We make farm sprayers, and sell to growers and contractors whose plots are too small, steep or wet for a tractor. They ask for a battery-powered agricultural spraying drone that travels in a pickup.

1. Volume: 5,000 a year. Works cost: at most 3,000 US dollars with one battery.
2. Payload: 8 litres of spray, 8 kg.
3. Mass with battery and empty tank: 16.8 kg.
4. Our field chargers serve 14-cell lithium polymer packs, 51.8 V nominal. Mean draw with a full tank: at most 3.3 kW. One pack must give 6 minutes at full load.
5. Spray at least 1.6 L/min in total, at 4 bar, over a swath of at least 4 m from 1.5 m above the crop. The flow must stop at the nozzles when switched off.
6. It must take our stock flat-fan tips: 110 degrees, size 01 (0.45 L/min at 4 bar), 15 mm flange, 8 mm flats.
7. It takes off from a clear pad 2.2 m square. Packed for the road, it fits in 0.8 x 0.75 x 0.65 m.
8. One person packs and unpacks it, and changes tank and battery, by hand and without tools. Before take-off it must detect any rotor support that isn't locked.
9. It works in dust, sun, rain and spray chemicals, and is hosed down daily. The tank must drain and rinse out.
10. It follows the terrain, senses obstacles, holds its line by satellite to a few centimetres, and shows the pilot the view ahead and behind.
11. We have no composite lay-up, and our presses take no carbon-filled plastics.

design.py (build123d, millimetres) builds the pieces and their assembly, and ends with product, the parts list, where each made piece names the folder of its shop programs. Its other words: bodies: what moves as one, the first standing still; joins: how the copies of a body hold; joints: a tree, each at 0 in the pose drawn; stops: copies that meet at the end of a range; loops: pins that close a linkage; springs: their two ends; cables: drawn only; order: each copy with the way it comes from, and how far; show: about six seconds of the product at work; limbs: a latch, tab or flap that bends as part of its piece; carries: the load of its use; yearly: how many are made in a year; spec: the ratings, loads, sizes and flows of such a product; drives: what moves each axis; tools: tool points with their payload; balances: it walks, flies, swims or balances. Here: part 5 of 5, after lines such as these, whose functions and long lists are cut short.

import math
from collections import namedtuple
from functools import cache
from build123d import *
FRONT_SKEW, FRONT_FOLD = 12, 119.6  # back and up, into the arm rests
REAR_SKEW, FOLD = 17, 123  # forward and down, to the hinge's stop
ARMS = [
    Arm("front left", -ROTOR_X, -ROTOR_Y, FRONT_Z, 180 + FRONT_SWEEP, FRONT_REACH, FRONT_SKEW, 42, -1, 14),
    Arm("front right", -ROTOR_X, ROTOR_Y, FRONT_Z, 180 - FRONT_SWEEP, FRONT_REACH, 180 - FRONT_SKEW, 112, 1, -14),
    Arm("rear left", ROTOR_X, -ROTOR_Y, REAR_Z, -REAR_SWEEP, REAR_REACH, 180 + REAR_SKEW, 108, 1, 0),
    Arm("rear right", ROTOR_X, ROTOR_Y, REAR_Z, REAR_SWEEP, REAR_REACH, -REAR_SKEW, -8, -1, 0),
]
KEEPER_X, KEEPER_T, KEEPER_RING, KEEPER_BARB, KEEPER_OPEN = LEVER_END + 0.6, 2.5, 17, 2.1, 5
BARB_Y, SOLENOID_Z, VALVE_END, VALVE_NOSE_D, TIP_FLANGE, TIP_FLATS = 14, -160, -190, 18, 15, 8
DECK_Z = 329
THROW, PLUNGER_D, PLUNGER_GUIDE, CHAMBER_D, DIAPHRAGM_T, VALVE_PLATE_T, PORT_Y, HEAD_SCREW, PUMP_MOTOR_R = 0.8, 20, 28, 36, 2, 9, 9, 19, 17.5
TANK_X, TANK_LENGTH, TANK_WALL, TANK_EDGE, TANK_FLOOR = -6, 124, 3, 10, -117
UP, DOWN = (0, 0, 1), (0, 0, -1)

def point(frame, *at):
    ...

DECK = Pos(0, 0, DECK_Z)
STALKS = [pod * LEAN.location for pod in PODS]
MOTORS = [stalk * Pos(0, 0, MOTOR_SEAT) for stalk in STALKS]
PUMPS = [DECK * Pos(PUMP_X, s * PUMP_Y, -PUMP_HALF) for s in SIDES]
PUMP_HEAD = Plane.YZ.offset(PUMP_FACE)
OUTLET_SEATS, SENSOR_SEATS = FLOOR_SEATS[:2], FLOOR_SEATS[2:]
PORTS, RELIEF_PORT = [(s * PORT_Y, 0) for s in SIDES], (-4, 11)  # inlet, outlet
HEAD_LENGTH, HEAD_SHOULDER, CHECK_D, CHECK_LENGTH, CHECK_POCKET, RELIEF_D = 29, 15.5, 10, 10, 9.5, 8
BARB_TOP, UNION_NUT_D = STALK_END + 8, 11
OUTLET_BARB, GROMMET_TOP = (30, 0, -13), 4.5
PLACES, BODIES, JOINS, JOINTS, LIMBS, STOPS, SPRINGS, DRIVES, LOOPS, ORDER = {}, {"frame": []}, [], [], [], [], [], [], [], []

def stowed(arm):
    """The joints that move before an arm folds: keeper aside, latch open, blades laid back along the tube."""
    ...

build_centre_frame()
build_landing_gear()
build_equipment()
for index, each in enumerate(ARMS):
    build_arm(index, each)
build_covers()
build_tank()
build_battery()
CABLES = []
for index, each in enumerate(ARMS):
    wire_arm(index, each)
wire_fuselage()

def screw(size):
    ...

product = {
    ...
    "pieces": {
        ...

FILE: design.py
        "Sealing screw M5x6": screw("ISO7380 M5x6 sealing screw, FKM O-ring under the head,"),
        "Cap screw M3x20": screw("ISO4762 M3x20"),
        "Cap screw M4x10": screw("ISO4762 M4x10"),
        "Cap screw M4x12": screw("ISO4762 M4x12"),
        "Cap screw M4x14": screw("ISO4762 M4x14"),
        "Cap screw M4x8": screw("ISO4762 M4x8"),
        "Cap screw M5x8": screw("ISO4762 M5x8"),
        "Tapping screw 2.9x9.5": screw("TAPPING 2.9x9.5"),
    },
    "bodies": BODIES,
    "joins": JOINS,
    "joints": JOINTS,
    "limbs": LIMBS,
    "stops": STOPS,
    "loops": LOOPS,
    "springs": SPRINGS,
    "drives": DRIVES,
    "tools": [{"on": "Tank-1", "at": [TANK_X, 0, DECK_Z + 15], "payload_kg": 8}],
    "balances": True,
    # Rails:
    #   51.8 V, 63 A mean and 200 A peak: 14 cells, battery manager (switch, fuse, thermistor), blade connector, power board.
    #   12 V, 6 A: converter under the power board, on two 4 mm leads (in, out), for cameras and radars; the rear camera and the radar's trunk each have a fuse of their own.
    #   12 V, 1.6 A: converter on the power board, for the flight controller alone. Both supplies reach the avionics module in the right 5 mm trunk.
    #   12 V, 0.5 A and 3.3 V: on each controller board, for gate drivers, lamp, valve, latch sensor and processor; on the spray board, for meter, sensors and processor.
    # Loads, their drivers and cables:
    #   Pack: two 7 mm leads (8 AWG) and a data lead, from the manager to the plug and from the floating socket to the power board.
    #   Rotor motors, 32 A steady: controller board in the pod; 9 mm cable (12 AWG pair and CAN pair in a braided sleeve) through beam, hinge and tube;
    #     three 3.6 mm phase wires with an MR60 plug.
    #   Nozzle valves and lamps: transistors and plugs on the controller board; 4 mm pairs. Latch sensors: a plug there, and on by CAN.
    #   Pump motors, 0.8 A at most: their own controllers, which the spray board fuses and commands; 4 mm cables (supply pair, speed, tacho).
    #   Radar, flow meter, empty-tank sensors: plugs of the spray board, which a 3 mm CAN cable ties to the avionics module.
    #   Cameras: the front one at the avionics module, the rear one by way of the power board and the right 5 mm trunk.
    #   Satellite and radio antennas: coaxial leads to the avionics module.
    # The cells' tabs, welded in series under the manager, are not drawn, and a hose ends at the tip of its barb
    # Power and spray boards are potted, with sealed plugs; each controller lies in a sealed pod. Hoses and sensor leads unplug at the tank.
    # There are no brakes, encoders or wired stop: the radio disarms the motors, and the power button cuts the bus.
    "cables": CABLES,
    "order": ORDER,
    "show": [
        {"move": {"radar scan": 360}, "light": True, "seconds": 0.5},
        {"move": {**{a.name + " rotor": a.spin * 1440 for a in ARMS}, "left pump": 1440, "right pump": 1440, "radar scan": 1440}, "seconds": 3.5, "steady": True},
        {"move": {a.name + " keeper": KEEPER_OPEN for a in ARMS}, "seconds": 0.2},
        {"move": {name: angle + a.spin * 1440 * name.endswith("rotor") for a in ARMS for name, angle in stowed(a).items()}, "seconds": 1},
        {"move": {a.name + " fold": FOLD for a in ARMS[2:]}, "seconds": 1},
        {"move": {a.name + " fold": FRONT_FOLD for a in ARMS[:2]}, "seconds": 1},
    ],
    "carries": [{"on": ["Tank-1"], "newtons": 80}],
    "spec": {
        "grams": 16800, "volts": 51.8, "watts": 3300,
        "loads": [{"on": "Motor mount-1", "newtons": 110, "way": UP, "at": MOTORS[0].position}],  # a rotor's peak thrust
        "flows": [  # tank to outlet, through a pump, and valve to tip; hoses link the three
            {"of": "water", "bar": 0, "in": point(DECK, TANK_X, 0, 0), "out": point(DECK * OUTLET_SEATS[0], OUTLET_BARB[0] - 2, 0, OUTLET_BARB[2]), "bore": 4},
            {"of": "water", "bar": 4, **{end: point(PUMPS[0] * PUMP_HEAD.location, *port, VALVE_PLATE_T + HEAD_LENGTH - 2) for end, port in zip(("in", "out"), PORTS)}, "bore": 2},
            {"of": "water", "bar": 4, "in": point(STALKS[1], 0, BARB_Y, BARB_TOP - 2), "out": point(STALKS[1], 0, 0, VALVE_END - 8), "bore": 3},
        ],
    },
}
